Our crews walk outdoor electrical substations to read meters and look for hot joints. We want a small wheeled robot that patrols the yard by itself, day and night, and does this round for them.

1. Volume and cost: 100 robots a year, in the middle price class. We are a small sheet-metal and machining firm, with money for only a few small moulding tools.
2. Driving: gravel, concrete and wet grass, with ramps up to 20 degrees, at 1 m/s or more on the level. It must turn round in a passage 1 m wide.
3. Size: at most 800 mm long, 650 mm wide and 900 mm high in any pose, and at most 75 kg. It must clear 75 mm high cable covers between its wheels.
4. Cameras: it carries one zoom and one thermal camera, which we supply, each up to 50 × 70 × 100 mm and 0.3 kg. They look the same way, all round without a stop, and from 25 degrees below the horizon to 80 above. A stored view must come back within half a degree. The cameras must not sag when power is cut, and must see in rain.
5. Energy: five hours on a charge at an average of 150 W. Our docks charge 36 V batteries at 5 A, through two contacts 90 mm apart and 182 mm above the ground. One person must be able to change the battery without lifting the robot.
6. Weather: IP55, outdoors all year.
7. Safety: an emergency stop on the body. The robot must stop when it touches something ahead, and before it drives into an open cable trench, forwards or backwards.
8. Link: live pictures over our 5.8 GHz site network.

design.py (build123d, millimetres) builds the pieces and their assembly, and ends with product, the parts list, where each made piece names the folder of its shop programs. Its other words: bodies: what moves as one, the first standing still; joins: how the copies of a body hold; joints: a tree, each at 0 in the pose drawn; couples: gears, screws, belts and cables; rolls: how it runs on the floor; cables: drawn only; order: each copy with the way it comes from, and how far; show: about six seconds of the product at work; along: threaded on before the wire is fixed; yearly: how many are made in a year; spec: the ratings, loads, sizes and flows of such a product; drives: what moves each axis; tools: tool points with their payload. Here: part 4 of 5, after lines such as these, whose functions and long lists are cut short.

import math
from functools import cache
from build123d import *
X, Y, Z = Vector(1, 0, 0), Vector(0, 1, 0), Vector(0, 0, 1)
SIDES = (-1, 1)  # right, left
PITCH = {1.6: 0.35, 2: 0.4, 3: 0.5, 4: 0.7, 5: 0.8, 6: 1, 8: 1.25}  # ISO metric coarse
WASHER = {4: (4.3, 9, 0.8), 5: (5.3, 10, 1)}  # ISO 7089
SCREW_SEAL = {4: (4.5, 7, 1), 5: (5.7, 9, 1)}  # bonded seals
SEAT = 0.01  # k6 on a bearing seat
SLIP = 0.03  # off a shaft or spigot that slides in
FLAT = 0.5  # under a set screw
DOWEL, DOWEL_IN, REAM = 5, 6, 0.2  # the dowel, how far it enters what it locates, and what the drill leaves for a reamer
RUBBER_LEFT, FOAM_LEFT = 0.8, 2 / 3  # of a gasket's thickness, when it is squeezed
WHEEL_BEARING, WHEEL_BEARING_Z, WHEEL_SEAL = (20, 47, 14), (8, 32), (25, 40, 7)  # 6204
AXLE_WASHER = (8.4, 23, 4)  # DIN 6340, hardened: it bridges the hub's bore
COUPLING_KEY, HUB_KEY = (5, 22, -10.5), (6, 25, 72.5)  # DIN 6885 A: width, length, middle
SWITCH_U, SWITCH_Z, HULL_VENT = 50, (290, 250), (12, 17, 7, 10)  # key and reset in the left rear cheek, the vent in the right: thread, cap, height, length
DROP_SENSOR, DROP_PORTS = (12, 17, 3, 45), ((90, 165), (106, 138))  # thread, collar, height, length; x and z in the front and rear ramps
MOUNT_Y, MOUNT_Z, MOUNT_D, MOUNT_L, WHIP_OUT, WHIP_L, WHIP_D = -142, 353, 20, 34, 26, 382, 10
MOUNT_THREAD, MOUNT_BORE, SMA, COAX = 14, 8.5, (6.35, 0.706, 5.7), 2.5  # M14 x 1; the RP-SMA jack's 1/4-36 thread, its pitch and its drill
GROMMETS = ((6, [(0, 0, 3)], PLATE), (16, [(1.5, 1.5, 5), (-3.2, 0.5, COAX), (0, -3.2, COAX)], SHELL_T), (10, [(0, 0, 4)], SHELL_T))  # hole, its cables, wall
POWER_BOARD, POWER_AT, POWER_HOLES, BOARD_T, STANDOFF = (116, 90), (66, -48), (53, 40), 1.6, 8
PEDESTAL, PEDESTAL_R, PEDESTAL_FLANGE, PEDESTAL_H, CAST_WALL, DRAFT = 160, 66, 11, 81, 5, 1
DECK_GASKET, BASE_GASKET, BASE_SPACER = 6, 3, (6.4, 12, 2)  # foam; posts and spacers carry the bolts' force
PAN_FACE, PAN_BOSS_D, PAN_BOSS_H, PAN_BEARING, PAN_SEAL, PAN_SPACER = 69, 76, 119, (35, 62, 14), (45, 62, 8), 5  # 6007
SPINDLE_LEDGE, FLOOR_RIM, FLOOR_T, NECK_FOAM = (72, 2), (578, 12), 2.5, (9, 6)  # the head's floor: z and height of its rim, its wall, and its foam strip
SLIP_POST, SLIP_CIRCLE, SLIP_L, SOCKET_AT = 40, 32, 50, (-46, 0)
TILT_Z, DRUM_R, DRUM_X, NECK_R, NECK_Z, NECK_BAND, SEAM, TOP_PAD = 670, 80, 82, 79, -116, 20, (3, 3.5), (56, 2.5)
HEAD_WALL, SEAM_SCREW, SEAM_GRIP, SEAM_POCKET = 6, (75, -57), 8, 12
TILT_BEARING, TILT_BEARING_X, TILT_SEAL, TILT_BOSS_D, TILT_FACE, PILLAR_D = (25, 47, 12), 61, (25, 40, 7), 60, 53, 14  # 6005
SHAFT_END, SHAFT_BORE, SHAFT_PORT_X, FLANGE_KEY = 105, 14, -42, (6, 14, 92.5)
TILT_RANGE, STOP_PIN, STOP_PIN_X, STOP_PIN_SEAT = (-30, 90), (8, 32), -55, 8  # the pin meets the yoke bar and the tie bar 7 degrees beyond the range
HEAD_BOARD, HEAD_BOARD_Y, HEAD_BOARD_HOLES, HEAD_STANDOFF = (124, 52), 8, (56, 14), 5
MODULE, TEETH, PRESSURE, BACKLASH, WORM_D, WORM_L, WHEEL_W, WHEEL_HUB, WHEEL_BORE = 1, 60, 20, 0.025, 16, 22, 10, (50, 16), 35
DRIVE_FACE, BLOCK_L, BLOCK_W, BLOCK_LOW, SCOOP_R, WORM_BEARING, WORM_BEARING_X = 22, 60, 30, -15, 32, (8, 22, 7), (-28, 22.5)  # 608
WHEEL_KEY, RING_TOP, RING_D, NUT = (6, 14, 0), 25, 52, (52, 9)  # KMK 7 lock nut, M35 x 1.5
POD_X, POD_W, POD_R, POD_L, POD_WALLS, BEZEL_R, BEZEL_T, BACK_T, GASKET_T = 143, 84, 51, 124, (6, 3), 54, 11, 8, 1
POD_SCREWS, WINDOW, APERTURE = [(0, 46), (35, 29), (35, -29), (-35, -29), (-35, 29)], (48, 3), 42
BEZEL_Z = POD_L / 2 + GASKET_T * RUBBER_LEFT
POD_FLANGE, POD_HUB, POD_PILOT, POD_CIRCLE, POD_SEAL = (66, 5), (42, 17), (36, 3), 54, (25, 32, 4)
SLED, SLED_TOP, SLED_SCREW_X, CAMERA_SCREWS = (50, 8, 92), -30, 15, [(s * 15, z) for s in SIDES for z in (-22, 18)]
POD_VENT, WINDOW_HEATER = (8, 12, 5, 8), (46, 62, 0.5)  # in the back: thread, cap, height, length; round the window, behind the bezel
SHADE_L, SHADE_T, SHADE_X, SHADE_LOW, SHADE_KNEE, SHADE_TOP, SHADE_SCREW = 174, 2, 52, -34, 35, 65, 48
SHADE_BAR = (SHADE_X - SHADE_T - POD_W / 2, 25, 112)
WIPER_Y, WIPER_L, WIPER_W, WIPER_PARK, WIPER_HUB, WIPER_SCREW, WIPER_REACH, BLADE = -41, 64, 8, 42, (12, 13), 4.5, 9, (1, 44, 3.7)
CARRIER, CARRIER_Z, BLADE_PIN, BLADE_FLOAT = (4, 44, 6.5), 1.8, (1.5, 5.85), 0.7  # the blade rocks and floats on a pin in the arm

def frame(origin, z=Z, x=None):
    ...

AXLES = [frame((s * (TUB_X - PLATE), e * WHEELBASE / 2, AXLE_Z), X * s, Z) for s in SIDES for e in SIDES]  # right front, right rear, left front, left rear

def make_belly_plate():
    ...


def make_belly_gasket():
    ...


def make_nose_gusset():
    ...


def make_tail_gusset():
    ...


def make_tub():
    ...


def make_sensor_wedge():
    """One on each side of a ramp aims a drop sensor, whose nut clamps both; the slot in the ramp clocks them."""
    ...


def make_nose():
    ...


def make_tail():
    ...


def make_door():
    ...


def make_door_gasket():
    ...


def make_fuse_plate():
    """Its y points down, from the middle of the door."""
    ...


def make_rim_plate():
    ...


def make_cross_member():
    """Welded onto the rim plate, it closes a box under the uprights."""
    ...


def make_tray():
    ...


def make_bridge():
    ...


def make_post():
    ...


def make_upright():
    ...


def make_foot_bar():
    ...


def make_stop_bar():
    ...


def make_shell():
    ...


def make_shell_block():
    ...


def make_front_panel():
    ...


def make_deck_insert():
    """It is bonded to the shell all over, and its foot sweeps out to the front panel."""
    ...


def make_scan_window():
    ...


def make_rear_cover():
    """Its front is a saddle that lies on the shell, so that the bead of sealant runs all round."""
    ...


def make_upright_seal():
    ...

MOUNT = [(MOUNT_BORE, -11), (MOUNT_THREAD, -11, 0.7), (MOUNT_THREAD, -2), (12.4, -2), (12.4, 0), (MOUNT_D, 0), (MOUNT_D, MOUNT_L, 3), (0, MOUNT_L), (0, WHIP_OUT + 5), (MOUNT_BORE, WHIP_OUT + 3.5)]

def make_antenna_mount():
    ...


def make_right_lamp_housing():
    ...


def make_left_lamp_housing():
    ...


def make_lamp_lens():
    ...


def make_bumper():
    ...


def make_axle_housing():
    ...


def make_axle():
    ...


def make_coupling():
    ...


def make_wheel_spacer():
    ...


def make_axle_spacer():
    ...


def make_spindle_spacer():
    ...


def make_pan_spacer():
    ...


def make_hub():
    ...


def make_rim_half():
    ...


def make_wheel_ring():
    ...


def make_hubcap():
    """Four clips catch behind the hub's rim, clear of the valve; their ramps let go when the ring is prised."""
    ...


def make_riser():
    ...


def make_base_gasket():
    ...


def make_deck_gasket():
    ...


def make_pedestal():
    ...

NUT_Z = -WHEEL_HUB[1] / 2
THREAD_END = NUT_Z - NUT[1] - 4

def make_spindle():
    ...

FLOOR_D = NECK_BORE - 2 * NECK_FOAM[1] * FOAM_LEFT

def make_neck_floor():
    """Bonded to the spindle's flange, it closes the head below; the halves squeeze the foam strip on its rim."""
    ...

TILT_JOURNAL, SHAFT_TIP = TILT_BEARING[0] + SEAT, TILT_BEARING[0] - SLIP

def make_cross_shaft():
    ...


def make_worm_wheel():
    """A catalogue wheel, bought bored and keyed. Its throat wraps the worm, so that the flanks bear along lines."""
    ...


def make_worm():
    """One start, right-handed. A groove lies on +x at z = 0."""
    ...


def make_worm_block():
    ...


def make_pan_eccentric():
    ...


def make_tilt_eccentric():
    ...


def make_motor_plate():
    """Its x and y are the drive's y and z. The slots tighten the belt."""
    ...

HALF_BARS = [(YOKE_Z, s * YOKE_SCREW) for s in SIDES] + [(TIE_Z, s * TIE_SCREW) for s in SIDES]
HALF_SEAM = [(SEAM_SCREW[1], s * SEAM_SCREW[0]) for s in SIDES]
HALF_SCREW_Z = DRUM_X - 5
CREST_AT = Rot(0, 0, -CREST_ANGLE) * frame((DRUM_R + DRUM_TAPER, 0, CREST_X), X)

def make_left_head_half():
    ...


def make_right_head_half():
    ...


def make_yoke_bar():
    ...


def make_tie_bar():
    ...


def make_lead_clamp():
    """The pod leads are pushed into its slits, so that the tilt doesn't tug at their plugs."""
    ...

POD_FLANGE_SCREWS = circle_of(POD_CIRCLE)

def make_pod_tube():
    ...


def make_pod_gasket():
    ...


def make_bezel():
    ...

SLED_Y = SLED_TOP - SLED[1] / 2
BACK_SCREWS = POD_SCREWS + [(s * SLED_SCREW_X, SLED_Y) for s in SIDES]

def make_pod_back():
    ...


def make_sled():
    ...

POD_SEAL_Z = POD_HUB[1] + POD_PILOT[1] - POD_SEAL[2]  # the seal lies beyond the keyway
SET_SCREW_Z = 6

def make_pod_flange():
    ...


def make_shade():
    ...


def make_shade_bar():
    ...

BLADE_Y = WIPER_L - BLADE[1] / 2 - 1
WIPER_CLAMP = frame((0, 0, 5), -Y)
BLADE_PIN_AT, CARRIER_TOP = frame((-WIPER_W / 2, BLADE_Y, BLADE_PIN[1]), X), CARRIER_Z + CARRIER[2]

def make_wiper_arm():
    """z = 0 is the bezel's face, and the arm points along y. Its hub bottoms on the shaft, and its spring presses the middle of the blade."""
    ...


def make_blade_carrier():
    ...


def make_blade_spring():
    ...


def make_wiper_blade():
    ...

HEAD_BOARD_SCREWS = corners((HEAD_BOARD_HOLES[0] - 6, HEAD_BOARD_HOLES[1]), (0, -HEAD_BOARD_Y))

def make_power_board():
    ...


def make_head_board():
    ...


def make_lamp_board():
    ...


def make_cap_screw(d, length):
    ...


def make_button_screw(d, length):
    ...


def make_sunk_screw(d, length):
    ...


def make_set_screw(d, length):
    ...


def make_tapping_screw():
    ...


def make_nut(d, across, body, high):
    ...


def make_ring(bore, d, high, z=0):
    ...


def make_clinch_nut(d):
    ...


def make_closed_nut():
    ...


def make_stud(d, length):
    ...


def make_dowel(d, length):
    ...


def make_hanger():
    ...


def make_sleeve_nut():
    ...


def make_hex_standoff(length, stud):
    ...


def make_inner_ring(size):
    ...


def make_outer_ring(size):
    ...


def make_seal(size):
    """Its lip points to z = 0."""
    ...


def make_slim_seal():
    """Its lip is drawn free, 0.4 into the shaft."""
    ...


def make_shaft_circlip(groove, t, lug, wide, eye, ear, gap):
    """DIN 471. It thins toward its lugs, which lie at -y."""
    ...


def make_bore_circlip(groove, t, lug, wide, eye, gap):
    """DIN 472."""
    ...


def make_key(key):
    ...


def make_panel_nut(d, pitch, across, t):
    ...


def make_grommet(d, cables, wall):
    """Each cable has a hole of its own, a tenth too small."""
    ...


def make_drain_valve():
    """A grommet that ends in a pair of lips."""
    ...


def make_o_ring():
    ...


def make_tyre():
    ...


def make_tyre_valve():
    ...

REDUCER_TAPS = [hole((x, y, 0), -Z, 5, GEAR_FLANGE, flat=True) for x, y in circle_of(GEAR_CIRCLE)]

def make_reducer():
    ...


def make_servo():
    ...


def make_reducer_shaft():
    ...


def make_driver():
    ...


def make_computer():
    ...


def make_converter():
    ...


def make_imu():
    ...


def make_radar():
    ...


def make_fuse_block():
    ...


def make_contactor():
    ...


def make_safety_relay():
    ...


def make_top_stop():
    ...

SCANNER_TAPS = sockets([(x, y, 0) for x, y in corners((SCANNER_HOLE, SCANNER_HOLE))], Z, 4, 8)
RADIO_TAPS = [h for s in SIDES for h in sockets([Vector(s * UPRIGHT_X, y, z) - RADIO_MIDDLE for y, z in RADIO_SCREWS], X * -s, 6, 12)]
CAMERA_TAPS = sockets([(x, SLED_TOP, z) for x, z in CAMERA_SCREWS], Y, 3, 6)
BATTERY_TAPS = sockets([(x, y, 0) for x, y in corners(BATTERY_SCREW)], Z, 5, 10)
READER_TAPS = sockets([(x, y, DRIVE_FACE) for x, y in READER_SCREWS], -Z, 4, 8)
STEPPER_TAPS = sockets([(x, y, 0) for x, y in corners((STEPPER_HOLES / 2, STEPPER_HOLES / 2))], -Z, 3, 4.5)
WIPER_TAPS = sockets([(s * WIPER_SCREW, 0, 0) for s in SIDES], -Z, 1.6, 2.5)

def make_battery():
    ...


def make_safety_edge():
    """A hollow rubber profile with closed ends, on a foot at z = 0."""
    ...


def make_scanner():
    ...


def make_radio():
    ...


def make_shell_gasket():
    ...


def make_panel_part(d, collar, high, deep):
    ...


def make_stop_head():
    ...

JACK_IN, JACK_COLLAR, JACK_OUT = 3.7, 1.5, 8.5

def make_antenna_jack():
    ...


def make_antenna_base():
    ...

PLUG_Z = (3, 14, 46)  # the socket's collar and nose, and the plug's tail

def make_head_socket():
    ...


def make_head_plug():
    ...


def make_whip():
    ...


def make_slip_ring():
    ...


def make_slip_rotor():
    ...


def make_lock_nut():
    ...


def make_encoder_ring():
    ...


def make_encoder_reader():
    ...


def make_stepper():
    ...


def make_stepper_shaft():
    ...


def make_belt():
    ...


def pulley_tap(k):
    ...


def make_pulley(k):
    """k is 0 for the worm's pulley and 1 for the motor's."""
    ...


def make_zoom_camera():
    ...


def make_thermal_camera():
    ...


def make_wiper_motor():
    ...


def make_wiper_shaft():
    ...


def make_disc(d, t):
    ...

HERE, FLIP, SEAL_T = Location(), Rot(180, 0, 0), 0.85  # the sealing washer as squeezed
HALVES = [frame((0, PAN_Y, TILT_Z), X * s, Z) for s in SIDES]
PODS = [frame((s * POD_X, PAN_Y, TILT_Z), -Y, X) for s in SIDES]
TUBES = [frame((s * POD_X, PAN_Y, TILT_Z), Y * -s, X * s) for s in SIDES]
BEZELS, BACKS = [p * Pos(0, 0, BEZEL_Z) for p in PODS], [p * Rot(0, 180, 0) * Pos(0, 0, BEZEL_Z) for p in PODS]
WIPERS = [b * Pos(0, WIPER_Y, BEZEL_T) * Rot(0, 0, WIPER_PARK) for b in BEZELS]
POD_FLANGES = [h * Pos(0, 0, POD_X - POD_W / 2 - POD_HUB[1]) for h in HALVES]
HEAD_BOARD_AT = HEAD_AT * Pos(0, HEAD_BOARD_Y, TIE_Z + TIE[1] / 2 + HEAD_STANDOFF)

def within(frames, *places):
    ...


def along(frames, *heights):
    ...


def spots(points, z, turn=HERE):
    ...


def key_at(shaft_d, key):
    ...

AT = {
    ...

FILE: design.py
    "Head board screw": within([HEAD_BOARD_AT], *spots(HEAD_BOARD_SCREWS, BOARD_T)),
    "Right head half": HALVES[:1],
    "Left head half": HALVES[1:],
    "Bar screw seal": within(HALVES, *spots(HALF_BARS, HALF_SCREW_Z - SCREW_SEAL[5][2])),
    "Bar screw": within(HALVES, *spots(HALF_BARS, HALF_SCREW_Z)),
    "Seam screw": within(HALVES[:1], *spots(HALF_SEAM, SEAM_GRIP)),
    "Seam nut": within(HALVES[1:], *spots(HALF_SEAM, SEAM_GRIP)),
    "Crest plug": [HALVES[0] * CREST_AT * Pos(0, 0, -0.5)],
    "Tilt bearing outer": along(HALVES, TILT_BEARING_X),
    "Tilt bearing inner": along(HALVES, TILT_BEARING_X),
    "Tilt seal": along(HALVES, DRUM_X - TILT_SEAL[2]),
    "Flange key": within(HALVES, key_at(TILT_BEARING[0], FLANGE_KEY)),
    "Pod flange": POD_FLANGES,
    "Pod seal": along(POD_FLANGES, POD_SEAL_Z),

    "Flange screw": within(POD_FLANGES, *spots(POD_FLANGE_SCREWS, POD_HUB[1] - POD_FLANGE[1], FLIP)),
    "Flange set screw": within(POD_FLANGES, frame((-SHAFT_TIP / 2 - 8, 0, SET_SCREW_Z), -X)),
    "Pod tube": TUBES,
    "Pod gasket": [p * Pos(0, 0, -GASKET_T * (1 + RUBBER_LEFT) / 2) for pair in zip(BEZELS, BACKS) for p in pair],
    "Bezel": BEZELS,
    "Bezel screw": within(BEZELS, *spots(POD_SCREWS, BEZEL_T - 3.5)),
    "Glass window": along(BEZELS[:1], BEZEL_T - WINDOW[1]),
    "Germanium window": along(BEZELS[1:], BEZEL_T - WINDOW[1]),
    "Window heater": within(BEZELS, FLIP),
    "Pod back": BACKS,
    "Pod vent seal": along(BACKS, BACK_T),
    "Pod vent": along(BACKS, BACK_T + SEAL_T),
    "Back screw": within(BACKS, *spots(POD_SCREWS, BACK_T - 3.5)),
    "Sled": within(PODS, Pos(0, SLED_Y, -BEZEL_Z)),
    "Sled screw": within(BACKS, *spots(BACK_SCREWS[len(POD_SCREWS):], BACK_T - 3.5)),
    "Zoom camera": PODS[:1],
    "Thermal camera": PODS[1:],
    "Camera screw": within(PODS, *[frame((x, SLED_TOP - SLED[1], z), -Y) for x, z in CAMERA_SCREWS]),
    "Wiper motor": [b * Pos(0, WIPER_Y, 0) * Rot(0, 0, 180 * k) for k, b in enumerate(BEZELS)],
    "Wiper shaft": within(BEZELS, Pos(0, WIPER_Y, 0) * Rot(0, 0, WIPER_PARK - 90)),
    "Wiper seal": within(BEZELS, Pos(0, WIPER_Y, 0.7)),
    "Wiper screw": within(BEZELS, *spots([(s * WIPER_SCREW, WIPER_Y) for s in SIDES], BEZEL_T - 4.5)),
    "Wiper arm": WIPERS,
    "Wiper insert": along(within(WIPERS, WIPER_CLAMP), WIPER_HUB[0] / 2 - 0.3),
    "Wiper set screw": along(within(WIPERS, WIPER_CLAMP), (3 - SLIP) / 2 - FLAT + 4),
    "Wiper blade": within(WIPERS, frame((-BLADE[0] / 2, BLADE_Y, BLADE[2] / 2 - 0.3), X, Y)),
    "Blade carrier": within(WIPERS, Pos(0, BLADE_Y)),
    "Blade spring": within(WIPERS, Pos(0, BLADE_Y, CARRIER_TOP)),
    "Blade pin": within(WIPERS, BLADE_PIN_AT),
    "Shade": TUBES,
    "Shade bar": within(TUBES, Pos((POD_W + SHADE_BAR[0]) / 2, 0, 0)),
    "Shade screw": within(TUBES, *[frame((SHADE_X, 0, s * SHADE_SCREW), X) for s in SIDES]),
}


def placed(name, piece):
    return [place * piece for place in AT[name]]


if __name__ == "__main__":
    assembly = Compound(children=[
        *placed("Tub", make_tub()),  # Tub
        *placed("Nose", make_nose()),  # Nose
        *placed("Tail", make_tail()),  # Tail
        *placed("Rim plate", make_rim_plate()),  # Rim plate
        *placed("Cross member", make_cross_member()),  # Cross member
        *placed("Nose gusset", make_nose_gusset()),  # Nose gusset
        *placed("Tail gusset", make_tail_gusset()),  # Tail gusset
        *placed("Fuse plate", make_fuse_plate()),  # Fuse plate
        *placed("Door", make_door()),  # Door
        *placed("Door gasket", make_door_gasket()),  # Door gasket
        *placed("Belly plate", make_belly_plate()),  # Belly plate
        *placed("Belly gasket", make_belly_gasket()),  # Belly gasket
        *placed("Tray", make_tray()),  # Tray
        *placed("Bridge", make_bridge()),  # Bridge
        *placed("Post", make_post()),  # Post
        *placed("Foot bar", make_foot_bar()),  # Foot bar
        *placed("Stop bar", make_stop_bar()),  # Stop bar
        *placed("Upright", make_upright()),  # Upright
        *placed("Shell", make_shell()),  # Shell
        *placed("Shell block", make_shell_block()),  # Shell block
        *placed("Front panel", make_front_panel()),  # Front panel
        *placed("Deck insert", make_deck_insert()),  # Deck insert
        *placed("Scan window", make_scan_window()),  # Scan window
        *placed("Rear cover", make_rear_cover()),  # Rear cover
        *placed("Antenna mount", make_antenna_mount()),  # Antenna mount
        *placed("Right lamp housing", make_right_lamp_housing()),  # Right lamp housing
        *placed("Left lamp housing", make_left_lamp_housing()),  # Left lamp housing
        *placed("Lamp lens", make_lamp_lens()),  # Lamp lens
        *placed("Lamp board", make_lamp_board()),  # Lamp board
        *placed("Bumper", make_bumper()),  # Bumper
        *placed("Sensor wedge", make_sensor_wedge()),  # Sensor wedge
        *placed("Power board", make_power_board()),  # Power board
        *placed("Axle housing", make_axle_housing()),  # Axle housing
        *placed("Wheel spacer", make_wheel_spacer()),  # Wheel spacer
        *placed("Axle spacer", make_axle_spacer()),  # Axle spacer
        *placed("Axle", make_axle()),  # Axle
        *placed("Coupling", make_coupling()),  # Coupling
        *placed("Hub", make_hub()),  # Hub
        *placed("Rim half", make_rim_half()),  # Rim half
        *placed("Wheel ring", make_wheel_ring()),  # Wheel ring
        *placed("Hubcap", make_hubcap()),  # Hubcap
        *placed("Riser", make_riser()),  # Riser
        *placed("Base gasket", make_base_gasket()),  # Base gasket
        *placed("Deck gasket", make_deck_gasket()),  # Deck gasket
        *placed("Upright seal", make_upright_seal()),  # Upright seal
        *placed("Pedestal", make_pedestal()),  # Pedestal
        *placed("Pan spacer", make_pan_spacer()),  # Pan spacer
        *placed("Spindle spacer", make_spindle_spacer()),  # Spindle spacer
        *placed("Spindle", make_spindle()),  # Spindle
        *placed("Neck floor", make_neck_floor()),  # Neck floor
        *placed("Cross shaft", make_cross_shaft()),  # Cross shaft
        *placed("Worm", make_worm()),  # Worm
        *placed("Worm block", make_worm_block()),  # Worm block
        *placed("Pan eccentric", make_pan_eccentric()),  # Pan eccentric
        *placed("Tilt eccentric", make_tilt_eccentric()),  # Tilt eccentric
        *placed("Motor plate", make_motor_plate()),  # Motor plate
        *placed("Yoke bar", make_yoke_bar()),  # Yoke bar
        *placed("Tie bar", make_tie_bar()),  # Tie bar
        *placed("Lead clamp", make_lead_clamp()),  # Lead clamp
        *placed("Head board", make_head_board()),  # Head board
        *placed("Right head half", make_right_head_half()),  # Right head half
        *placed("Left head half", make_left_head_half()),  # Left head half
        *placed("Pod flange", make_pod_flange()),  # Pod flange
        *placed("Pod tube", make_pod_tube()),  # Pod tube
        *placed("Pod gasket", make_pod_gasket()),  # Pod gasket
        *placed("Bezel", make_bezel()),  # Bezel
        *placed("Pod back", make_pod_back()),  # Pod back
        *placed("Sled", make_sled()),  # Sled
        *placed("Shade", make_shade()),  # Shade
        *placed("Shade bar", make_shade_bar()),  # Shade bar
        *placed("Wiper arm", make_wiper_arm()),  # Wiper arm
        *placed("Wiper blade", make_wiper_blade()),  # Wiper blade
        *placed("Blade carrier", make_blade_carrier()),  # Blade carrier
        *placed("Blade spring", make_blade_spring()),  # Blade spring
        *placed("Tray stud", make_stud(5, 15)),  # Tray stud
        *placed("Driver stud", make_stud(4, 15)),  # Driver stud
        *placed("Bridge nut", make_clinch_nut(5)),  # Bridge nut
        *placed("Foot nut", make_clinch_nut(6)),  # Foot nut
        *placed("Belly nut", make_closed_nut()),  # Belly nut
        *placed("Belly screw", make_button_screw(5, 16)),  # Belly screw
        *placed("Belly hanger", make_hanger()),  # Belly hanger
        *placed("Door nut", make_closed_nut()),  # Door nut
        *placed("Door screw", make_button_screw(5, 16)),  # Door screw
        *placed("Fuse plate nut", make_clinch_nut(4)),  # Fuse plate nut
        *placed("Fuse block", make_fuse_block()),  # Fuse block
        *placed("Contactor", make_contactor()),  # Contactor
        *placed("Fuse plate screw", make_cap_screw(4, 10)),  # Fuse plate screw
        *placed("Wheel bearing outer", make_outer_ring(WHEEL_BEARING)),  # Wheel bearing outer
        *placed("Wheel bearing inner", make_inner_ring(WHEEL_BEARING)),  # Wheel bearing inner
        *placed("Housing circlip", make_bore_circlip(49.5, 1.75, 6.4, 4.4, 2.5, 7.3)),  # Housing circlip
        *placed("Axle circlip", make_shaft_circlip(19, 1.2, 4, 2.6, 2, 4, 3.6)),  # Axle circlip
        *placed("Wheel seal", make_seal(WHEEL_SEAL)),  # Wheel seal
        *placed("Coupling key", make_key(COUPLING_KEY)),  # Coupling key
        *placed("Hub key", make_key(HUB_KEY)),  # Hub key
        *placed("Wall screw", make_cap_screw(6, 16)),  # Wall screw
        *placed("Reducer", make_reducer()),  # Reducer
        *placed("Servo", make_servo()),  # Servo
        *placed("Reducer shaft", make_reducer_shaft()),  # Reducer shaft
        *placed("Reducer screw", make_cap_screw(5, 70)),  # Reducer screw
        *placed("Tyre", make_tyre()),  # Tyre
        *placed("Tyre valve", make_tyre_valve()),  # Tyre valve
        *placed("Wheel bolt", make_cap_screw(8, 20)),  # Wheel bolt
        *placed("Axle washer", make_ring(*AXLE_WASHER)),  # Axle washer
        *placed("Axle screw", make_cap_screw(8, 16)),  # Axle screw
        *placed("Bumper insert", make_ring(5, 6, 10, -10)),  # Bumper insert
        *placed("Bumper screw", make_cap_screw(5, 12)),  # Bumper screw
        *placed("Safety edge", make_safety_edge()),  # Safety edge
        *placed("Lamp insert", make_ring(4, 5, 8, -8)),  # Lamp insert
        *placed("Lamp screw", make_cap_screw(4, 10)),  # Lamp screw
        *placed("Lamp board screw", make_tapping_screw()),  # Lamp board screw
        *placed("Grommet", make_grommet(*GROMMETS[0])),  # Grommet
        *placed("Cover grommet", make_grommet(*GROMMETS[1])),  # Cover grommet
        *placed("Sonar", make_panel_part(18, 24, 3, 40)),  # Sonar
        *placed("Sonar seal", make_ring(18, 24, 1)),  # Sonar seal
        *placed("Sonar nut", make_panel_nut(18, 1, 24, 4)),  # Sonar nut
        *placed("Drop sensor", make_panel_part(*DROP_SENSOR)),  # Drop sensor
        *placed("Drop sensor seal", make_ring(*DROP_SENSOR[:2], 1)),  # Drop sensor seal
        *placed("Drop sensor nut", make_panel_nut(DROP_SENSOR[0], 1, 17, 4)),  # Drop sensor nut
        *placed("Hull vent", make_panel_part(*HULL_VENT)),  # Hull vent
        *placed("Hull vent seal", make_ring(*HULL_VENT[:2], 1)),  # Hull vent seal
        *placed("Hull vent nut", make_panel_nut(HULL_VENT[0], 1.5, 17, 4)),  # Hull vent nut
        *placed("Drain valve", make_drain_valve()),  # Drain valve
        *placed("Radar", make_radar()),  # Radar
        *placed("Radar nut", make_clinch_nut(4)),  # Radar nut
        *placed("Radar screw", make_cap_screw(4, 10)),  # Radar screw
        *placed("Charging contact", make_panel_part(20, 32, 12, 30)),  # Charging contact
        *placed("Contact seal", make_ring(20, 32, 1)),  # Contact seal
        *placed("Contact nut", make_panel_nut(20, 1.5, 24, 3)),  # Contact nut
        *placed("Key switch", make_panel_part(22, 29, 9, 45)),  # Key switch
        *placed("Reset button", make_panel_part(22, 29, 6, 30)),  # Reset button
        *placed("Switch seal", make_ring(22, 29, 1)),  # Switch seal
        *placed("Switch nut", make_panel_nut(22, 1.5, 27, 3)),  # Switch nut
        *placed("Battery", make_battery()),  # Battery
        *placed("Battery screw", make_button_screw(5, 12)),  # Battery screw
        *placed("Tray clinch nut", make_clinch_nut(4)),  # Tray clinch nut
        *placed("Board standoff", make_ring(3, 4.2, STANDOFF)),  # Board standoff
        *placed("Tray washer", make_ring(*WASHER[5])),  # Tray washer
        *placed("Tray nut", make_nut(5, 8, 4.7, 6.2)),  # Tray nut
        *placed("Servo driver", make_driver()),  # Servo driver
        *placed("Driver washer", make_ring(*WASHER[4])),  # Driver washer
        *placed("Driver nut", make_nut(4, 7, 3.2, 5)),  # Driver nut
        *placed("Computer", make_computer()),  # Computer
        *placed("Converter", make_converter()),  # Converter
        *placed("Inertial unit", make_imu()),  # Inertial unit
        *placed("Tray screw", make_cap_screw(4, 8)),  # Tray screw
        *placed("Power board screw", make_cap_screw(3, 6)),  # Power board screw
        *placed("Post screw", make_cap_screw(6, 16)),  # Post screw
        *placed("Scanner", make_scanner()),  # Scanner
        *placed("Scanner screw", make_cap_screw(4, 10)),  # Scanner screw
        *placed("Relay nut", make_clinch_nut(4)),  # Relay nut
        *placed("Safety relay", make_safety_relay()),  # Safety relay
        *placed("Relay screw", make_cap_screw(4, 10)),  # Relay screw
        *placed("Bridge washer", make_ring(*WASHER[5])),  # Bridge washer
        *placed("Bridge screw", make_cap_screw(5, 12)),  # Bridge screw
        *placed("Foot bolt", make_cap_screw(6, 50)),  # Foot bolt
        *placed("Upright screw", make_button_screw(6, 16)),  # Upright screw
        *placed("Radio", make_radio()),  # Radio
        *placed("Radio screw", make_button_screw(6, 16)),  # Radio screw
        *placed("Stop bar screw", make_button_screw(5, 16)),  # Stop bar screw
        *placed("Top stop", make_top_stop()),  # Top stop
        *placed("Top stop head", make_stop_head()),  # Top stop head
        *placed("Top stop screw", make_cap_screw(4, 10)),  # Top stop screw
        *placed("Stop grommet", make_grommet(*GROMMETS[2])),  # Stop grommet
        *placed("Shell gasket", make_shell_gasket()),  # Shell gasket
        *placed("Shell insert", make_ring(4, 5, 8, -8)),  # Shell insert
        *placed("Shell screw", make_cap_screw(4, 12)),  # Shell screw
        *placed("Cover insert", make_ring(4, 5, 8, -8)),  # Cover insert
        *placed("Cover screw", make_button_screw(4, 10)),  # Cover screw
        *placed("Stop button", make_panel_part(22, 29.5, 11, 47)),  # Stop button
        *placed("Stop button head", make_stop_head()),  # Stop button head
        *placed("Mount seal", make_ring(MOUNT[4][0], MOUNT_D - 0.5, 1)),  # Mount seal
        *placed("Mount nut", make_panel_nut(MOUNT_THREAD, 1, 17, 2.5)),  # Mount nut
        *placed("Antenna jack", make_antenna_jack()),  # Antenna jack
        *placed("Antenna base", make_antenna_base()),  # Antenna base
        *placed("Whip", make_whip()),  # Whip
        *placed("Head socket", make_head_socket()),  # Head socket
        *placed("Head plug", make_head_plug()),  # Head plug
        *placed("Socket nut", make_panel_nut(20, 1.5, 24, 3)),  # Socket nut
        *placed("Slip ring post", make_hex_standoff(SLIP_POST, 5)),  # Slip ring post
        *placed("Slip ring", make_slip_ring()),  # Slip ring
        *placed("Slip ring rotor", make_slip_rotor()),  # Slip ring rotor
        *placed("Slip ring screw", make_cap_screw(3, 8)),  # Slip ring screw
        *placed("Head bolt", make_cap_screw(6, 45)),  # Head bolt
        *placed("Riser screw", make_cap_screw(4, 25)),  # Riser screw
        *placed("Base spacer", make_ring(*BASE_SPACER)),  # Base spacer
        *placed("Pan bearing outer", make_outer_ring(PAN_BEARING)),  # Pan bearing outer
        *placed("Pan bearing inner", make_inner_ring(PAN_BEARING)),  # Pan bearing inner
        *placed("Pan circlip", make_bore_circlip(65, 2, 7.3, 5.5, 2.5, 8.1)),  # Pan circlip
        *placed("Pan seal", make_seal(PAN_SEAL)),  # Pan seal
        *placed("Neck seal", make_ring(FLOOR_D, FLOOR_D + 2 * NECK_FOAM[1], NECK_FOAM[0])),  # Neck seal
        *placed("Encoder ring", make_encoder_ring()),  # Encoder ring
        *placed("Encoder reader", make_encoder_reader()),  # Encoder reader
        *placed("Worm wheel", make_worm_wheel()),  # Worm wheel
        *placed("Wheel key", make_key(WHEEL_KEY)),  # Wheel key
        *placed("Lock nut", make_lock_nut()),  # Lock nut
        *placed("Worm bearing outer", make_outer_ring(WORM_BEARING)),  # Worm bearing outer
        *placed("Worm bearing inner", make_inner_ring(WORM_BEARING)),  # Worm bearing inner
        *placed("Worm shim", make_ring(16, WORM_BEARING[1], 0.5)),  # Worm shim
        *placed("Plate screw", make_sunk_screw(3, 8)),  # Plate screw
        *placed("Stepper", make_stepper()),  # Stepper
        *placed("Stepper shaft", make_stepper_shaft()),  # Stepper shaft
        *placed("Stepper screw", make_cap_screw(3, 6)),  # Stepper screw
        *placed("Worm pulley", make_pulley(0)),  # Worm pulley
        *placed("Motor pulley", make_pulley(1)),  # Motor pulley
        *placed("Worm pulley screw", make_set_screw(3, 5)),  # Worm pulley screw
        *placed("Motor pulley screw", make_set_screw(3, 5)),  # Motor pulley screw
        *placed("Belt", make_belt()),  # Belt
        *placed("Pan drive screw", make_cap_screw(4, 16)),  # Pan drive screw
        *placed("Tilt drive screw", make_cap_screw(4, 30)),  # Tilt drive screw
        *placed("Pan screw seal", make_ring(*SCREW_SEAL[4])),  # Pan screw seal
        *placed("Tilt screw seal", make_ring(*SCREW_SEAL[4])),  # Tilt screw seal
        *placed("Pan dowel", make_dowel(DOWEL + SEAT, PEDESTAL_H - PAN_FACE + DOWEL_IN)),  # Pan dowel
        *placed("Tilt dowel", make_dowel(DOWEL + SEAT, DRUM_X - TILT_FACE + DOWEL_IN)),  # Tilt dowel
        *placed("Stop pin", make_dowel(*STOP_PIN)),  # Stop pin
        *placed("Yoke screw", make_cap_screw(5, 16)),  # Yoke screw
        *placed("Head board post", make_hex_standoff(HEAD_STANDOFF, 6)),  # Head board post
        *placed("Head board screw", make_button_screw(3, 5)),  # Head board screw
        *placed("Clamp screw", make_cap_screw(3, 10)),  # Clamp screw
        *placed("Bar screw", make_cap_screw(5, 16)),  # Bar screw
        *placed("Bar screw seal", make_ring(*SCREW_SEAL[5])),  # Bar screw seal
        *placed("Seam screw", make_cap_screw(4, 12)),  # Seam screw
        *placed("Seam nut", make_sleeve_nut()),  # Seam nut
        *placed("Crest plug", make_set_screw(8, 8)),  # Crest plug
        *placed("Tilt bearing outer", make_outer_ring(TILT_BEARING)),  # Tilt bearing outer
        *placed("Tilt bearing inner", make_inner_ring(TILT_BEARING)),  # Tilt bearing inner
        *placed("Tilt seal", make_seal(TILT_SEAL)),  # Tilt seal
        *placed("Flange key", make_key(FLANGE_KEY)),  # Flange key
        *placed("Pod seal", make_slim_seal()),  # Pod seal
        *placed("Flange screw", make_cap_screw(4, 10)),  # Flange screw
        *placed("Flange set screw", make_set_screw(6, 8)),  # Flange set screw
        *placed("Bezel screw", make_cap_screw(3, 16)),  # Bezel screw
        *placed("Glass window", make_disc(*WINDOW)),  # Glass window
        *placed("Germanium window", make_disc(*WINDOW)),  # Germanium window
        *placed("Window heater", make_ring(*WINDOW_HEATER)),  # Window heater
        *placed("Pod vent", make_panel_part(*POD_VENT)),  # Pod vent
        *placed("Pod vent seal", make_ring(*POD_VENT[:2], 1)),  # Pod vent seal
        *placed("Back screw", make_cap_screw(3, 12)),  # Back screw
        *placed("Sled screw", make_cap_screw(3, 12)),  # Sled screw
        *placed("Zoom camera", make_zoom_camera()),  # Zoom camera
        *placed("Thermal camera", make_thermal_camera()),  # Thermal camera
        *placed("Camera screw", make_cap_screw(3, 12)),  # Camera screw
        *placed("Wiper motor", make_wiper_motor()),  # Wiper motor
        *placed("Wiper shaft", make_wiper_shaft()),  # Wiper shaft
        *placed("Wiper seal", make_o_ring()),  # Wiper seal
        *placed("Wiper screw", make_cap_screw(1.6, 8)),  # Wiper screw
        *placed("Wiper insert", make_ring(3, 4, 4, -4)),  # Wiper insert
        *placed("Wiper set screw", make_set_screw(3, 4)),  # Wiper set screw
        *placed("Blade pin", make_dowel(BLADE_PIN[0], WIPER_W)),  # Blade pin
        *placed("Shade screw", make_button_screw(4, 16)),  # Shade screw
    ])


# ---------------------------------------------------------------- the product


def made(folder, material, finish, **more):
    return dict(folder=folder, material=material, finish=finish, **more)


def standard(name, finish="stainless steel"):
    return dict(bought=name, finish=finish)


def unit(name, material, finish, grams, **more):
    return dict(bought=name, material=material, finish=finish, grams=grams, **more)


def thread(d, low, high, pitch=None, male=False):
    return {"male": male, "d": d, "pitch": pitch or PITCH[d], "from": [0, 0, high], "to": [0, 0, low]}


def taps(holes):
    return [{"male": False, "d": h["d"], "pitch": PITCH[h["d"]], "from": h["at"], "to": tuple(Vector(h["at"]) + Vector(h["along"]) * h["depth"])} for h in holes]


SERVO_UNIT = "brushless servo gear motor 36 V 200 W 3000 rpm with 0.5 N m brake and encoder, right-angle planetary reducer 40:1"  # the brakes hold 22 N m a wheel, too little to pitch it over
STEPPER_UNIT = "hybrid stepper motor with plug socket, NEMA 17 flange, 40 long, 1.7 A, 0.42 N m"
WIPER_UNIT = "micro gear motor 12 mm, 12 V, 30 rpm, 0.15 N m, potentiometer on the output, flatted shaft 3 x 20"
ENCODER_UNIT = "magnetic encoder ring and reader 52, bore 35, absolute 18 bit, SSI"
SLIP_UNIT = "capsule slip ring 22 mm, 24 ways, 2 A, Ethernet, with its rubber drive bush"
STOP_UNIT = "emergency stop switch M22, latching 40 mm mushroom, two break contacts 10 A"
TOP_STOP_UNIT = "emergency stop box 68 x 68 x 52 with outside lugs, latching 40 mm mushroom, two break contacts, M8 four-pole socket in its side, IP66"
WHIP_UNIT = "fold-over whip antenna 5.8 GHz, 370 long, RP-SMA plug"
SHAFT_THREAD = thread(WHEEL_BORE, THREAD_END, NUT_Z - 2, 1.5, True)

PIECES = {
    "Tub": made("tub", "aluminium 5052-H32", "black paint"),
    "Nose": made("nose", "aluminium 5052-H32", "black paint"),
    "Tail": made("tail", "aluminium 5052-H32", "black paint"),
    "Rim plate": made("rim_plate", "aluminium 5052-H32", "black paint"),
    "Cross member": made("cross_member", "aluminium 5052-H32", "black paint"),
    "Nose gusset": made("nose_gusset", "aluminium 5052-H32", "black paint"),
    "Tail gusset": made("tail_gusset", "aluminium 5052-H32", "black paint"),
    "Fuse plate": made("fuse_plate", "aluminium 5052-H32", "black paint"),
    "Door": made("door", "aluminium 5052-H32", "black paint"),
    "Door gasket": made("door_gasket", "rubber EPDM", "black rubber"),
    "Belly plate": made("belly_plate", "aluminium 5052-H32", "black paint"),
    "Belly gasket": made("belly_gasket", "rubber EPDM", "black rubber"),
    "Tray": made("tray", "aluminium 5052-H32", "aluminium"),
    "Bridge": made("bridge", "aluminium 5052-H32", "aluminium"),
    "Post": made("post", "aluminium 6061-T6", "aluminium"),
    "Foot bar": made("foot_bar", "aluminium 6061-T6", "aluminium"),
    "Stop bar": made("stop_bar", "aluminium 6061-T6", "aluminium"),
    "Upright": made("upright", "aluminium 5052-H32", "#303232 paint"),
    "Shell": made("shell", "ASA", "white plastic"),
    "Shell block": made("shell_block", "PA12", "white plastic"),
    "Front panel": made("front_panel", "PC", "#77797c plastic"),
    "Deck insert": made("deck_insert", "PA12", "#46484a paint"),
    "Scan window": made("scan_window", "acrylic", "black plastic"),
    "Rear cover": made("rear_cover", "PA12", "#46484a paint"),
    "Antenna mount": made("antenna_mount", "aluminium 6061-T6", "white paint"),
    "Right lamp housing": made("right_lamp_housing", "PA12", "black paint"),
    "Left lamp housing": made("left_lamp_housing", "PA12", "black paint"),
    "Lamp lens": made("lamp_lens", "acrylic", "white plastic"),
    "Lamp board": made("lamp_board", "FR4", "white plastic"),
    "Bumper": made("bumper", "PA12", "black paint"),
    "Sensor wedge": made("sensor_wedge", "PA12", "black plastic"),
    "Power board": made("power_board", "FR4", "green plastic"),
    "Axle housing": made("axle_housing", "aluminium 6061-T6", "black anodised aluminium"),
    "Wheel spacer": made("wheel_spacer", "aluminium 6061-T6", "aluminium"),
    "Axle spacer": made("axle_spacer", "steel C45", "blackened steel"),
    "Axle": made("axle", "alloy steel 42CrMo4", "zinc steel"),
    "Coupling": made("coupling", "steel C45", "blackened steel"),
    "Hub": made("hub", "aluminium 6061-T6", "aluminium"),
    "Rim half": made("rim_half", "aluminium 5052-H32", "aluminium"),
    "Wheel ring": made("wheel_ring", "ASA", "#1f62ad plastic"),
    "Hubcap": made("hubcap", "ASA", "#b4b6ba plastic"),
    "Riser": made("riser", "aluminium 6061-T6", "#1f62ad paint"),
    "Base gasket": made("base_gasket", "foam", "#cfc8bc rubber"),
    "Deck gasket": made("deck_gasket", "foam", "#cfc8bc rubber"),
    "Upright seal": made("upright_seal", "rubber EPDM", "black rubber"),
    "Pedestal": made("pedestal", "aluminium A356", "#dcdcdc paint"),
    "Pan spacer": made("pan_spacer", "aluminium 6061-T6", "aluminium"),
    "Spindle spacer": made("spindle_spacer", "steel C45", "blackened steel"),
    "Spindle": made("spindle", "stainless steel 303", "stainless steel", threads=[SHAFT_THREAD]),
    "Neck floor": made("neck_floor", "PA12", "black plastic"),
    "Cross shaft": made("cross_shaft", "stainless steel 303", "stainless steel", threads=[SHAFT_THREAD]),
    "Worm": made("worm", "alloy steel 42CrMo4", "steel"),
    "Worm block": made("worm_block", "aluminium 6061-T6", "aluminium"),
    "Pan eccentric": made("pan_eccentric", "stainless steel 303", "stainless steel"),
    "Tilt eccentric": made("tilt_eccentric", "stainless steel 303", "stainless steel"),
    "Motor plate": made("motor_plate", "aluminium 5052-H32", "aluminium"),
    "Yoke bar": made("yoke_bar", "aluminium 6061-T6", "aluminium"),
    "Tie bar": made("tie_bar", "aluminium 6061-T6", "aluminium"),
    "Lead clamp": made("lead_clamp", "PA12", "black plastic"),
    "Head board": made("head_board", "FR4", "green plastic"),
    "Right head half": made("right_head_half", "aluminium A356", "#dcdcdc paint"),
    "Left head half": made("left_head_half", "aluminium A356", "#dcdcdc paint"),
    "Pod flange": made("pod_flange", "aluminium 6061-T6", "aluminium"),
    "Pod tube": made("pod_tube", "aluminium 6063-T6", "#dcdcdc paint"),
    "Pod gasket": made("pod_gasket", "rubber EPDM", "grey rubber"),
    "Bezel": made("bezel", "aluminium 6061-T6", "#dcdcdc paint"),
    "Pod back": made("pod_back", "aluminium 6061-T6", "#dcdcdc paint"),
    "Sled": made("sled", "aluminium 6061-T6", "aluminium"),
    "Shade": made("shade", "aluminium 5052-H32", "white paint"),
    "Shade bar": made("shade_bar", "aluminium 6061-T6", "aluminium"),
    "Wiper arm": made("wiper_arm", "PA12", "black plastic"),
    "Wiper blade": made("wiper_blade", "rubber EPDM", "black rubber"),
    "Blade carrier": made("blade_carrier", "PA12", "black plastic"),
    "Blade spring": made("blade_spring", "stainless steel 304", "stainless steel"),
    "Tray stud": standard("STUD M5x15"),
    "Driver stud": standard("STUD M4x15"),
    "Bridge nut": standard("CLINCH M5"),
    "Foot nut": standard("CLINCH M6"),
    "Belly nut": unit("self-clinching nut M5 with a closed end, 8.5 high", "stainless steel", "stainless steel", 2.8, threads=[thread(5, -0.9, 7.5)]),
    "Belly screw": standard("ISO7380 M5x16"),
    "Belly hanger": unit("self-clinching keyhole stud 8, neck 4.5 x 8", "stainless steel", "stainless steel", 4),
    "Door nut": unit("self-clinching nut M5 with a closed end, 8.5 high", "stainless steel", "stainless steel", 2.8, threads=[thread(5, -0.9, 7.5)]),
    "Door screw": standard("ISO7380 M5x16", "blackened steel"),
    "Fuse plate nut": standard("CLINCH M4"),
    "Fuse block": unit("fuse block 58 V 100 A with lid and minus bus, fuses 40 A, 40 A and 10 A", "PBT", "black plastic", 150),
    "Contactor": unit("two-pole DC contactor 48 V 2 x 80 A with mirror contact, coil 36 V 7 W", "PBT", "black plastic", 330),
    "Fuse plate screw": standard("ISO4762 M4x10"),
    "Wheel bearing outer": standard("BEARING 6204", "steel"),
    "Wheel bearing inner": standard("BEARING 6204", "steel"),
    "Housing circlip": unit("bore circlip DIN 472 47 x 1.75, groove 49.5 x 1.85", "spring steel", "blackened steel", 6.5, flexible=True),
    "Axle circlip": unit("shaft circlip DIN 471 20 x 1.2, groove 19 x 1.3", "spring steel", "blackened steel", 1.3, flexible=True),
    "Wheel seal": unit("rotary shaft seal 25 x 40 x 7, type AS, nbr", "rubber NBR", "black rubber", 9),
    "Coupling key": unit("parallel key DIN6885 A 5 x 5 x 22, steel C45", "steel C45", "bright steel", 4),
    "Hub key": unit("parallel key DIN6885 A 6 x 6 x 25, steel C45", "steel C45", "bright steel", 7),
    "Wall screw": standard("ISO4762 M6x16"),
    "Reducer": unit(SERVO_UNIT, "steel", "aluminium", 1400, threads=taps(REDUCER_TAPS)),
    "Servo": unit(SERVO_UNIT, "steel", "black paint", 1300),
    "Reducer shaft": unit(SERVO_UNIT, "steel", "steel", 100),
    "Reducer screw": standard("ISO4762 M5x70"),
    "Tyre": unit("pneumatic tyre 12 x 4.00-5 for a 5 inch rim, with inner tube, smooth tread, 120 kg", "rubber", "#262827 rubber", 1300),
    "Tyre valve": unit("bent valve stem with cap, for the inner tube", "brass", "nickel", 14),
    "Wheel bolt": standard("ISO4762 M8x20"),
    "Axle washer": unit("hardened washer DIN 6340 8.4 x 23 x 4, zinc flake", "steel", "zinc steel", 11),
    "Axle screw": standard("ISO4762 M8x16"),
    "Bumper insert": standard("INSERT M5x10", "brass"),
    "Bumper screw": standard("ISO4762 M5x12"),
    "Safety edge": unit("safety edge, hollow profile 18 x 28, 264 long, normally closed, 48 V 0.5 A, opens after 3 mm and yields 19 more", "rubber EPDM", "black rubber", 90),
    "Lamp insert": standard("INSERT M4x8", "brass"),
    "Lamp screw": standard("ISO4762 M4x10"),
    "Lamp board screw": standard("TAPPING 2.2x6.5"),
    "Grommet": unit("sealing grommet 6 for a 3 mm cable and a 4 mm wall", "rubber EPDM", "black rubber", 0.3),
    "Cover grommet": unit("split sealing grommet 16 for three cables and a 3 mm wall", "rubber EPDM", "black rubber", 1.5),
    "Sonar": unit("ultrasonic sensor M18, 24 V, IP67", "PBT", "black plastic", 30, threads=[thread(18, -30, 0, 1, True)]),
    "Sonar seal": unit("flat rubber washer 18 x 24 x 1", "rubber EPDM", "black rubber", 0.2),
    "Sonar nut": unit("thin panel nut M18x1, hexagon 24, 4 thick, brass", "brass", "nickel", 8.7, threads=[thread(18, 0, 4, 1)]),
    "Drop sensor": unit("laser distance sensor M12, time of flight, 24 V, 2 m, 10 ms, IP67, four-core lead", "PBT", "black plastic", 18, threads=[thread(12, -35, 0, 1, True)]),
    "Drop sensor seal": unit("flat rubber washer 12 x 17 x 1", "rubber EPDM", "black rubber", 0.1),
    "Drop sensor nut": unit("thin panel nut M12x1, hexagon 17, 4 thick, brass", "brass", "nickel", 4.6, threads=[thread(12, 0, 4, 1)]),
    "Hull vent": unit("screw-in membrane vent M12 x 1.5, ePTFE, IP68", "PA6", "black plastic", 3, threads=[thread(HULL_VENT[0], -HULL_VENT[3], 0, 1.5, True)]),
    "Hull vent seal": unit("flat rubber washer 12 x 17 x 1", "rubber EPDM", "black rubber", 0.1),
    "Hull vent nut": unit("thin panel nut M12x1.5, hexagon 17, 4 thick, brass", "brass", "nickel", 4.6, threads=[thread(HULL_VENT[0], 0, 4, 1.5)]),
    "Drain valve": unit("push-in duckbill drain valve for a 6 mm hole and a 4 mm wall", "rubber EPDM", "black rubber", 0.3),
    "Radar": unit("obstacle radar 60 GHz, 24 V 2 W, 120 by 70 degrees, 0.1 to 8 m, CAN", "PBT", "black plastic", 70),
    "Radar nut": standard("CLINCH M4"),
    "Radar screw": standard("ISO4762 M4x10"),
    "Charging contact": unit("sprung charging contact M20 in its insulator, IP67, 48 V 15 A", "copper", "nickel", 55, threads=[thread(20, -25, 0, 1.5, True)]),
    "Contact seal": unit("flat rubber washer 20 x 32 x 1", "rubber EPDM", "black rubber", 0.6),
    "Contact nut": unit("thin panel nut M20x1.5, hexagon 24, 3 thick, brass", "brass", "nickel", 5.3, threads=[thread(20, 0, 3, 1.5)]),
    "Key switch": unit("key switch 22 mm, three positions, IP65, 48 V 10 A", "PA6", "chrome", 60, threads=[thread(22, -13, 0, 1.5, True)]),
    "Reset button": unit("push button 22 mm, one make contact, IP65, 48 V 3 A", "PA6", "blue plastic", 25, threads=[thread(22, -13, 0, 1.5, True)]),
    "Switch seal": unit("flat rubber washer 22 x 29 x 1", "rubber EPDM", "black rubber", 0.3),
    "Switch nut": unit("thin panel nut M22x1.5, hexagon 27, 3 thick, brass", "brass", "nickel", 6.4, threads=[thread(22, 0, 3, 1.5)]),
    "Battery": unit("LiFePO4 battery pack 36 V 27 Ah, 12 cells in series, 70 A peak, with BMS protection, charge gauge on CAN, thermistor, 60 W heater film, 80 A fuse and plug", "aluminium", "#24487a paint", 9500, threads=taps(BATTERY_TAPS)),
    "Battery screw": standard("ISO7380 M5x12"),
    "Tray clinch nut": standard("CLINCH M4"),
    "Board standoff": standard("STANDOFF M3x8"),
    "Tray washer": standard("ISO7089 M5"),
    "Tray nut": standard("ISO7040 M5"),
    "Servo driver": unit("dual servo driver, 24 to 48 V, 2 x 20 A peak, 2200 uF with precharge input, brake outputs, isolated CAN and isolated inputs for two-channel safe torque off, forward enable and brake release", "aluminium", "black anodised aluminium", 380),
    "Driver washer": standard("ISO7089 M4"),
    "Driver nut": standard("ISO10511 M4"),
    "Computer": unit("fanless computer 24 V 25 W, Ethernet switch, CAN, RS-485, isolated inputs and outputs", "aluminium", "grey anodised aluminium", 1100),
    "Converter": unit("DC-DC converter 36 V to 24 V 150 W", "aluminium", "aluminium", 220),
    "Inertial unit": unit("inertial sensor, 9 axes, RS-485", "aluminium", "orange anodised aluminium", 35),
    "Tray screw": standard("ISO4762 M4x8"),
    "Power board screw": standard("ISO4762 M3x6"),
    "Post screw": standard("ISO4762 M6x16"),
    "Scanner": unit("laser scanner 24 V 4 W, 30 m, Ethernet, beam 64 above its foot", "PC", "black plastic", 150, threads=taps(SCANNER_TAPS)),
    "Scanner screw": standard("ISO4762 M4x10"),
    "Relay nut": standard("CLINCH M4"),
    "Safety relay": unit("safety relay 24 V 2 W, two channels with cross-fault detection, monitored reset and feedback loop, three safety contacts 6 A, plug-in terminals", "PA6", "yellow plastic", 180),
    "Relay screw": standard("ISO4762 M4x10"),
    "Bridge washer": standard("ISO7089 M5"),
    "Bridge screw": standard("ISO4762 M5x12"),
    "Foot bolt": standard("ISO4762 M6x50"),
    "Upright screw": standard("ISO7380 M6x16"),

    "Radio": unit("outdoor radio bridge 5.8 GHz, 24 V 8 W PoE, IP66", "aluminium", "#c8c8c8 paint", 900, threads=taps(RADIO_TAPS)),
    "Radio screw": standard("ISO7380 M6x16", "blackened steel"),
    "Stop bar screw": standard("ISO7380 M5x16", "blackened steel"),
    "Top stop": unit(TOP_STOP_UNIT, "PC", "yellow plastic", 160),
    "Top stop head": unit(TOP_STOP_UNIT, "PA6", "red plastic", 14),
    "Top stop screw": standard("ISO4762 M4x10"),
    "Stop grommet": unit("split sealing grommet 10 for a 4 mm cable and a 3 mm wall", "rubber EPDM", "black rubber", 0.6),
    "Shell gasket": unit("self-adhesive EPDM foam strip 7 x 3", "foam", "black foam", 8),
    "Shell insert": standard("INSERT M4x8", "brass"),
    "Shell screw": standard("ISO4762 M4x12"),
    "Cover insert": standard("INSERT M4x8", "brass"),
    "Cover screw": standard("ISO7380 M4x10"),
    "Stop button": unit(STOP_UNIT, "PA6", "yellow plastic", 42, threads=[thread(22, -13, 0, 1.5, True)]),
    "Stop button head": unit(STOP_UNIT, "PA6", "red plastic", 14),
    "Mount seal": unit("flat rubber washer 12.4 x 19.5 x 1", "rubber EPDM", "grey rubber", 0.2),
    "Mount nut": unit("thin panel nut M14x1, hexagon 17, 2.5 thick, brass", "brass", "nickel", 2.1, threads=[thread(MOUNT_THREAD, 0, 2.5, 1)]),
    "Antenna jack": unit("RP-SMA bulkhead jack 1/4-36, sealed, on a 50 ohm coaxial lead with MMCX plug", "brass", "brass", 3, threads=[thread(SMA[0], low, high, SMA[1], True) for low, high in ((-JACK_IN, 0), (JACK_COLLAR, JACK_OUT))]),
    "Antenna base": unit(WHIP_UNIT, "brass", "chrome", 40, threads=[thread(SMA[0], JACK_COLLAR, JACK_OUT + 1, SMA[1])]),
    "Whip": unit(WHIP_UNIT, "glass fibre", "black plastic", 45),
    "Head socket": unit("circular connector M20, 15 poles, 5 A, keyed, IP67", "zinc", "nickel", 30, threads=[thread(20, -12, 0, 1.5, True), thread(20, *PLUG_Z[:2], 1, True)]),
    "Head plug": unit("circular cable plug M20, 15 poles, 5 A, keyed, IP67", "zinc", "nickel", 40, threads=[thread(20, PLUG_Z[0] + 1, PLUG_Z[1], 1)]),
    "Socket nut": unit("thin panel nut M20x1.5, hexagon 24, 3 thick, brass", "brass", "nickel", 5.3, threads=[thread(20, 0, 3, 1.5)]),
    "Slip ring post": unit("hexagon standoff M3 x 40, male and female", "brass", "brass", 8, threads=[thread(3, -5, 0, male=True), thread(3, SLIP_POST - 8, SLIP_POST)]),
    "Slip ring": unit(SLIP_UNIT, "PC", "black plastic", 35),
    "Slip ring rotor": unit(SLIP_UNIT, "PC", "black plastic", 10),
    "Slip ring screw": standard("ISO4762 M3x8"),
    "Head bolt": standard("ISO4762 M6x45"),
    "Riser screw": standard("ISO4762 M4x25"),
    "Base spacer": unit("aluminium spacer 12 x 6.4 x 2", "aluminium", "aluminium", 0.4),
    "Pan bearing outer": unit("ball bearing 6007-2RS", "steel", "steel", 100),
    "Pan bearing inner": unit("ball bearing 6007-2RS", "steel", "steel", 55),
    "Pan circlip": unit("bore circlip DIN 472 62 x 2, groove 65 x 2.15", "spring steel", "blackened steel", 12, flexible=True),
    "Pan seal": unit("rotary shaft seal 45 x 62 x 8, type AS, nbr", "rubber NBR", "black rubber", 18),
    "Neck seal": unit("self-adhesive EPDM foam strip 9 x 6", "foam", "black foam", 3.5),
    "Encoder ring": unit(ENCODER_UNIT, "steel", "blackened steel", 110),
    "Encoder reader": unit(ENCODER_UNIT, "zinc", "zinc", 30, threads=taps(READER_TAPS)),
    "Worm wheel": unit("throated worm wheel, module 1, 60 teeth, right hand, one start, 38 centres, CuSn12, bore 35 H7 with keyway 6", "phosphor bronze", "bronze", 220),
    "Wheel key": unit("parallel key DIN6885 A 6 x 6 x 14, steel C45", "steel C45", "bright steel", 3.6),
    "Lock nut": unit("shaft nut KMK 7 with its own locking screw, M35 x 1.5", "steel", "steel", 70, threads=[thread(WHEEL_BORE, -NUT[1], 0, 1.5)]),
    "Worm bearing outer": standard("BEARING 608", "steel"),
    "Worm bearing inner": standard("BEARING 608", "steel"),
    "Worm shim": unit("shim ring 16 x 22 x 0.5, steel, DIN 988", "steel", "steel", 0.7),
    "Plate screw": standard("ISO10642 M3x8"),
    "Stepper": unit(STEPPER_UNIT, "laminated steel", "black paint", 270, threads=taps(STEPPER_TAPS)),
    "Stepper shaft": unit(STEPPER_UNIT, "stainless steel", "steel", 10),
    "Stepper screw": standard("ISO4762 M3x6"),
    "Worm pulley": unit("timing pulley GT2, 40 teeth, 6 mm belt, bore 8", "aluminium", "aluminium", 15, threads=taps([pulley_tap(0)])),
    "Motor pulley": unit("timing pulley GT2, 20 teeth, 6 mm belt, bore 5", "aluminium", "aluminium", 6, threads=taps([pulley_tap(1)])),
    "Worm pulley screw": standard("ISO4026 M3x5"),
    "Motor pulley screw": standard("ISO4026 M3x5"),
    "Belt": unit("timing belt GT2, 6 wide, endless, 144 long, 72 teeth", "rubber", "black rubber", 1.1, flexible=True),
    "Pan drive screw": standard("ISO4762 M4x16"),
    "Tilt drive screw": standard("ISO4762 M4x30"),
    "Pan screw seal": unit("bonded seal M4, 4.5 x 7 x 1, nitrile", "stainless steel", "stainless steel", 0.15),
    "Tilt screw seal": unit("bonded seal M4, 4.5 x 7 x 1, nitrile", "stainless steel", "stainless steel", 0.15),
    "Pan dowel": standard("ISO2338 5x18"),
    "Tilt dowel": standard("ISO2338 5x35"),
    "Stop pin": standard("ISO2338 8x32"),
    "Yoke screw": standard("ISO4762 M5x16"),
    "Head board post": unit("hexagon standoff M3 x 5, male and female", "brass", "brass", 1.2, threads=[thread(3, -6, 0, male=True), thread(3, 0.5, HEAD_STANDOFF)]),
    "Head board screw": standard("ISO7380 M3x5"),
    "Clamp screw": standard("ISO4762 M3x10"),
    "Bar screw": standard("ISO4762 M5x16"),
    "Bar screw seal": unit("bonded seal M5, 5.7 x 9 x 1, nitrile", "stainless steel", "stainless steel", 0.25),
    "Seam screw": standard("ISO4762 M4x12"),
    "Seam nut": unit("sleeve nut M4 x 13 with hexagon socket", "stainless steel", "stainless steel", 3, threads=[thread(4, -13, -2)]),
    "Crest plug": standard("ISO4026 M8x8", "blackened steel"),
    "Tilt bearing outer": standard("BEARING 6005", "steel"),
    "Tilt bearing inner": standard("BEARING 6005", "steel"),
    "Tilt seal": unit("rotary shaft seal 25 x 40 x 7, type AS, nbr", "rubber NBR", "black rubber", 9),
    "Flange key": unit("parallel key DIN6885 A 6 x 6 x 14, steel C45", "steel C45", "bright steel", 3.6),
    "Pod seal": unit("sealing ring G 25 x 32 x 4, nbr", "rubber NBR", "black rubber", 1.3),
    "Flange screw": standard("ISO4762 M4x10"),
    "Flange set screw": standard("ISO4026 M6x8"),
    "Bezel screw": standard("ISO4762 M3x16"),
    "Glass window": unit("coated glass window 48 x 3", "glass", "#2a2c2b plastic", 14),
    "Germanium window": unit("germanium window 48 x 3, hard coated", "glass", "#2a2c2b plastic", 29),
    "Window heater": unit("self-adhesive PTC foil heater, ring 62 x 46, 12 V 3 W, self-regulating at 40 C", "PET", "black plastic", 1.5),
    "Pod vent": unit("screw-in membrane vent M8, ePTFE, IP68", "PA6", "grey plastic", 1.2, threads=[thread(POD_VENT[0], -POD_VENT[3], 0, male=True)]),
    "Pod vent seal": unit("flat rubber washer 8 x 12 x 1", "rubber EPDM", "grey rubber", 0.1),
    "Back screw": standard("ISO4762 M3x12"),
    "Sled screw": standard("ISO4762 M3x12"),
    "Zoom camera": unit("zoom block camera 1080p 30x, 12 V 5 W, Ethernet", "steel", "black paint", 280, threads=taps(CAMERA_TAPS)),
    "Thermal camera": unit("thermal camera core 640 x 480, 25 mm lens, 12 V 3 W, Ethernet", "aluminium", "black paint", 230, threads=taps(CAMERA_TAPS)),
    "Camera screw": standard("ISO4762 M3x12"),
    "Wiper motor": unit(WIPER_UNIT, "steel", "steel", 11, threads=taps(WIPER_TAPS)),
    "Wiper shaft": unit(WIPER_UNIT, "stainless steel", "steel", 1.5),
    "Wiper seal": standard("ORING 3x1", "black rubber"),
    "Wiper screw": standard("ISO4762 M1.6x8"),
    "Wiper insert": standard("INSERT M3x4", "brass"),
    "Wiper set screw": standard("ISO4026 M3x4"),
    "Blade pin": standard("ISO2338 1.5x8"),
    "Shade screw": standard("ISO7380 M4x16"),
}


def copies(*names, share=(0, 1)):
    """The copies of these pieces that belong to unit k of n."""
    k, n = share
    return [f"{name}-{i + 1}" for name in names for i in range(k * len(AT[name]) // n, (k + 1) * len(AT[name]) // n)]


def place_of(copy):
    name, _, number = copy.rpartition("-")
    return AT[name][int(number) - 1]


def way_of(place, local):
    return [round(v, 6) + 0 for v in (place * Pos(local)).position - place.position]


def fit(*names, share=(0, 1), way=Z, travel=60):
    """Steps that bring the copies of each piece in along their own axis."""
    steps = []
    for name in names:
        ways = {}
        for copy in copies(name, share=share):
            ways.setdefault(tuple(way_of(place_of(copy), way)), []).append(copy)
        steps += [{"put": put, "from": list(direction), "travel": travel} for direction, put in ways.items()]
    return steps


def bring(put, *moves, at=HERE):
    """One step along the given moves, from its place outward."""
    if len(moves) == 1:
        return {"put": put, "from": way_of(at, moves[0].normalized()), "travel": moves[0].length}
    return {"put": put, "path": [way_of(at, move) for move in moves]}


def start(*put):
    return {"put": list(put)}


def group(name, *steps):
    return {"group": name, "steps": list(steps)}


def bearing(name, number):
    return [f"{name} outer-{number}", f"{name} inner-{number}"]


def pairs(a, b, how):
    """Each copy of a is joined to its share of the copies of b."""
    many, few = copies(a), copies(b)
    return [[copy, few[i * len(few) // len(many)], how] for i, copy in enumerate(many)]


def joined(how, *pieces):
    return [pair for a, b in pieces for pair in pairs(a, b, how)]


def axle_unit(k):
    n, a, share = k + 1, AXLES[k], (k, 4)
    clear = [Y * (-100 if a.position.Y > 0 else 30), Z * 300]
    out = a.z_axis.direction
    return [
        group(f"axle unit {n}", start(f"Axle housing-{n}"),
              bring(bearing("Wheel bearing", 2 * n), Z * -110, at=a), *fit("Wheel spacer", "Axle spacer", share=share, way=-Z, travel=100), bring(bearing("Wheel bearing", 2 * n - 1), Z * -90, at=a),
              *fit("Housing circlip", share=share, way=-Z, travel=70), *fit("Axle", share=share, travel=90), *fit("Axle circlip", share=share, way=-Z, travel=70), *fit("Wheel seal", share=share),
              bring([f"Coupling key-{n}"], X * 5, Z * -60, at=a), *fit("Coupling", share=share, way=-Z)),
        bring([f"@axle unit {n}"], out * -110, *clear), *fit("Wall screw", share=share),
        bring(copies("Reducer", "Servo", "Reducer shaft", share=share), out * -38, *clear), *fit("Reducer screw", share=share, travel=80)]
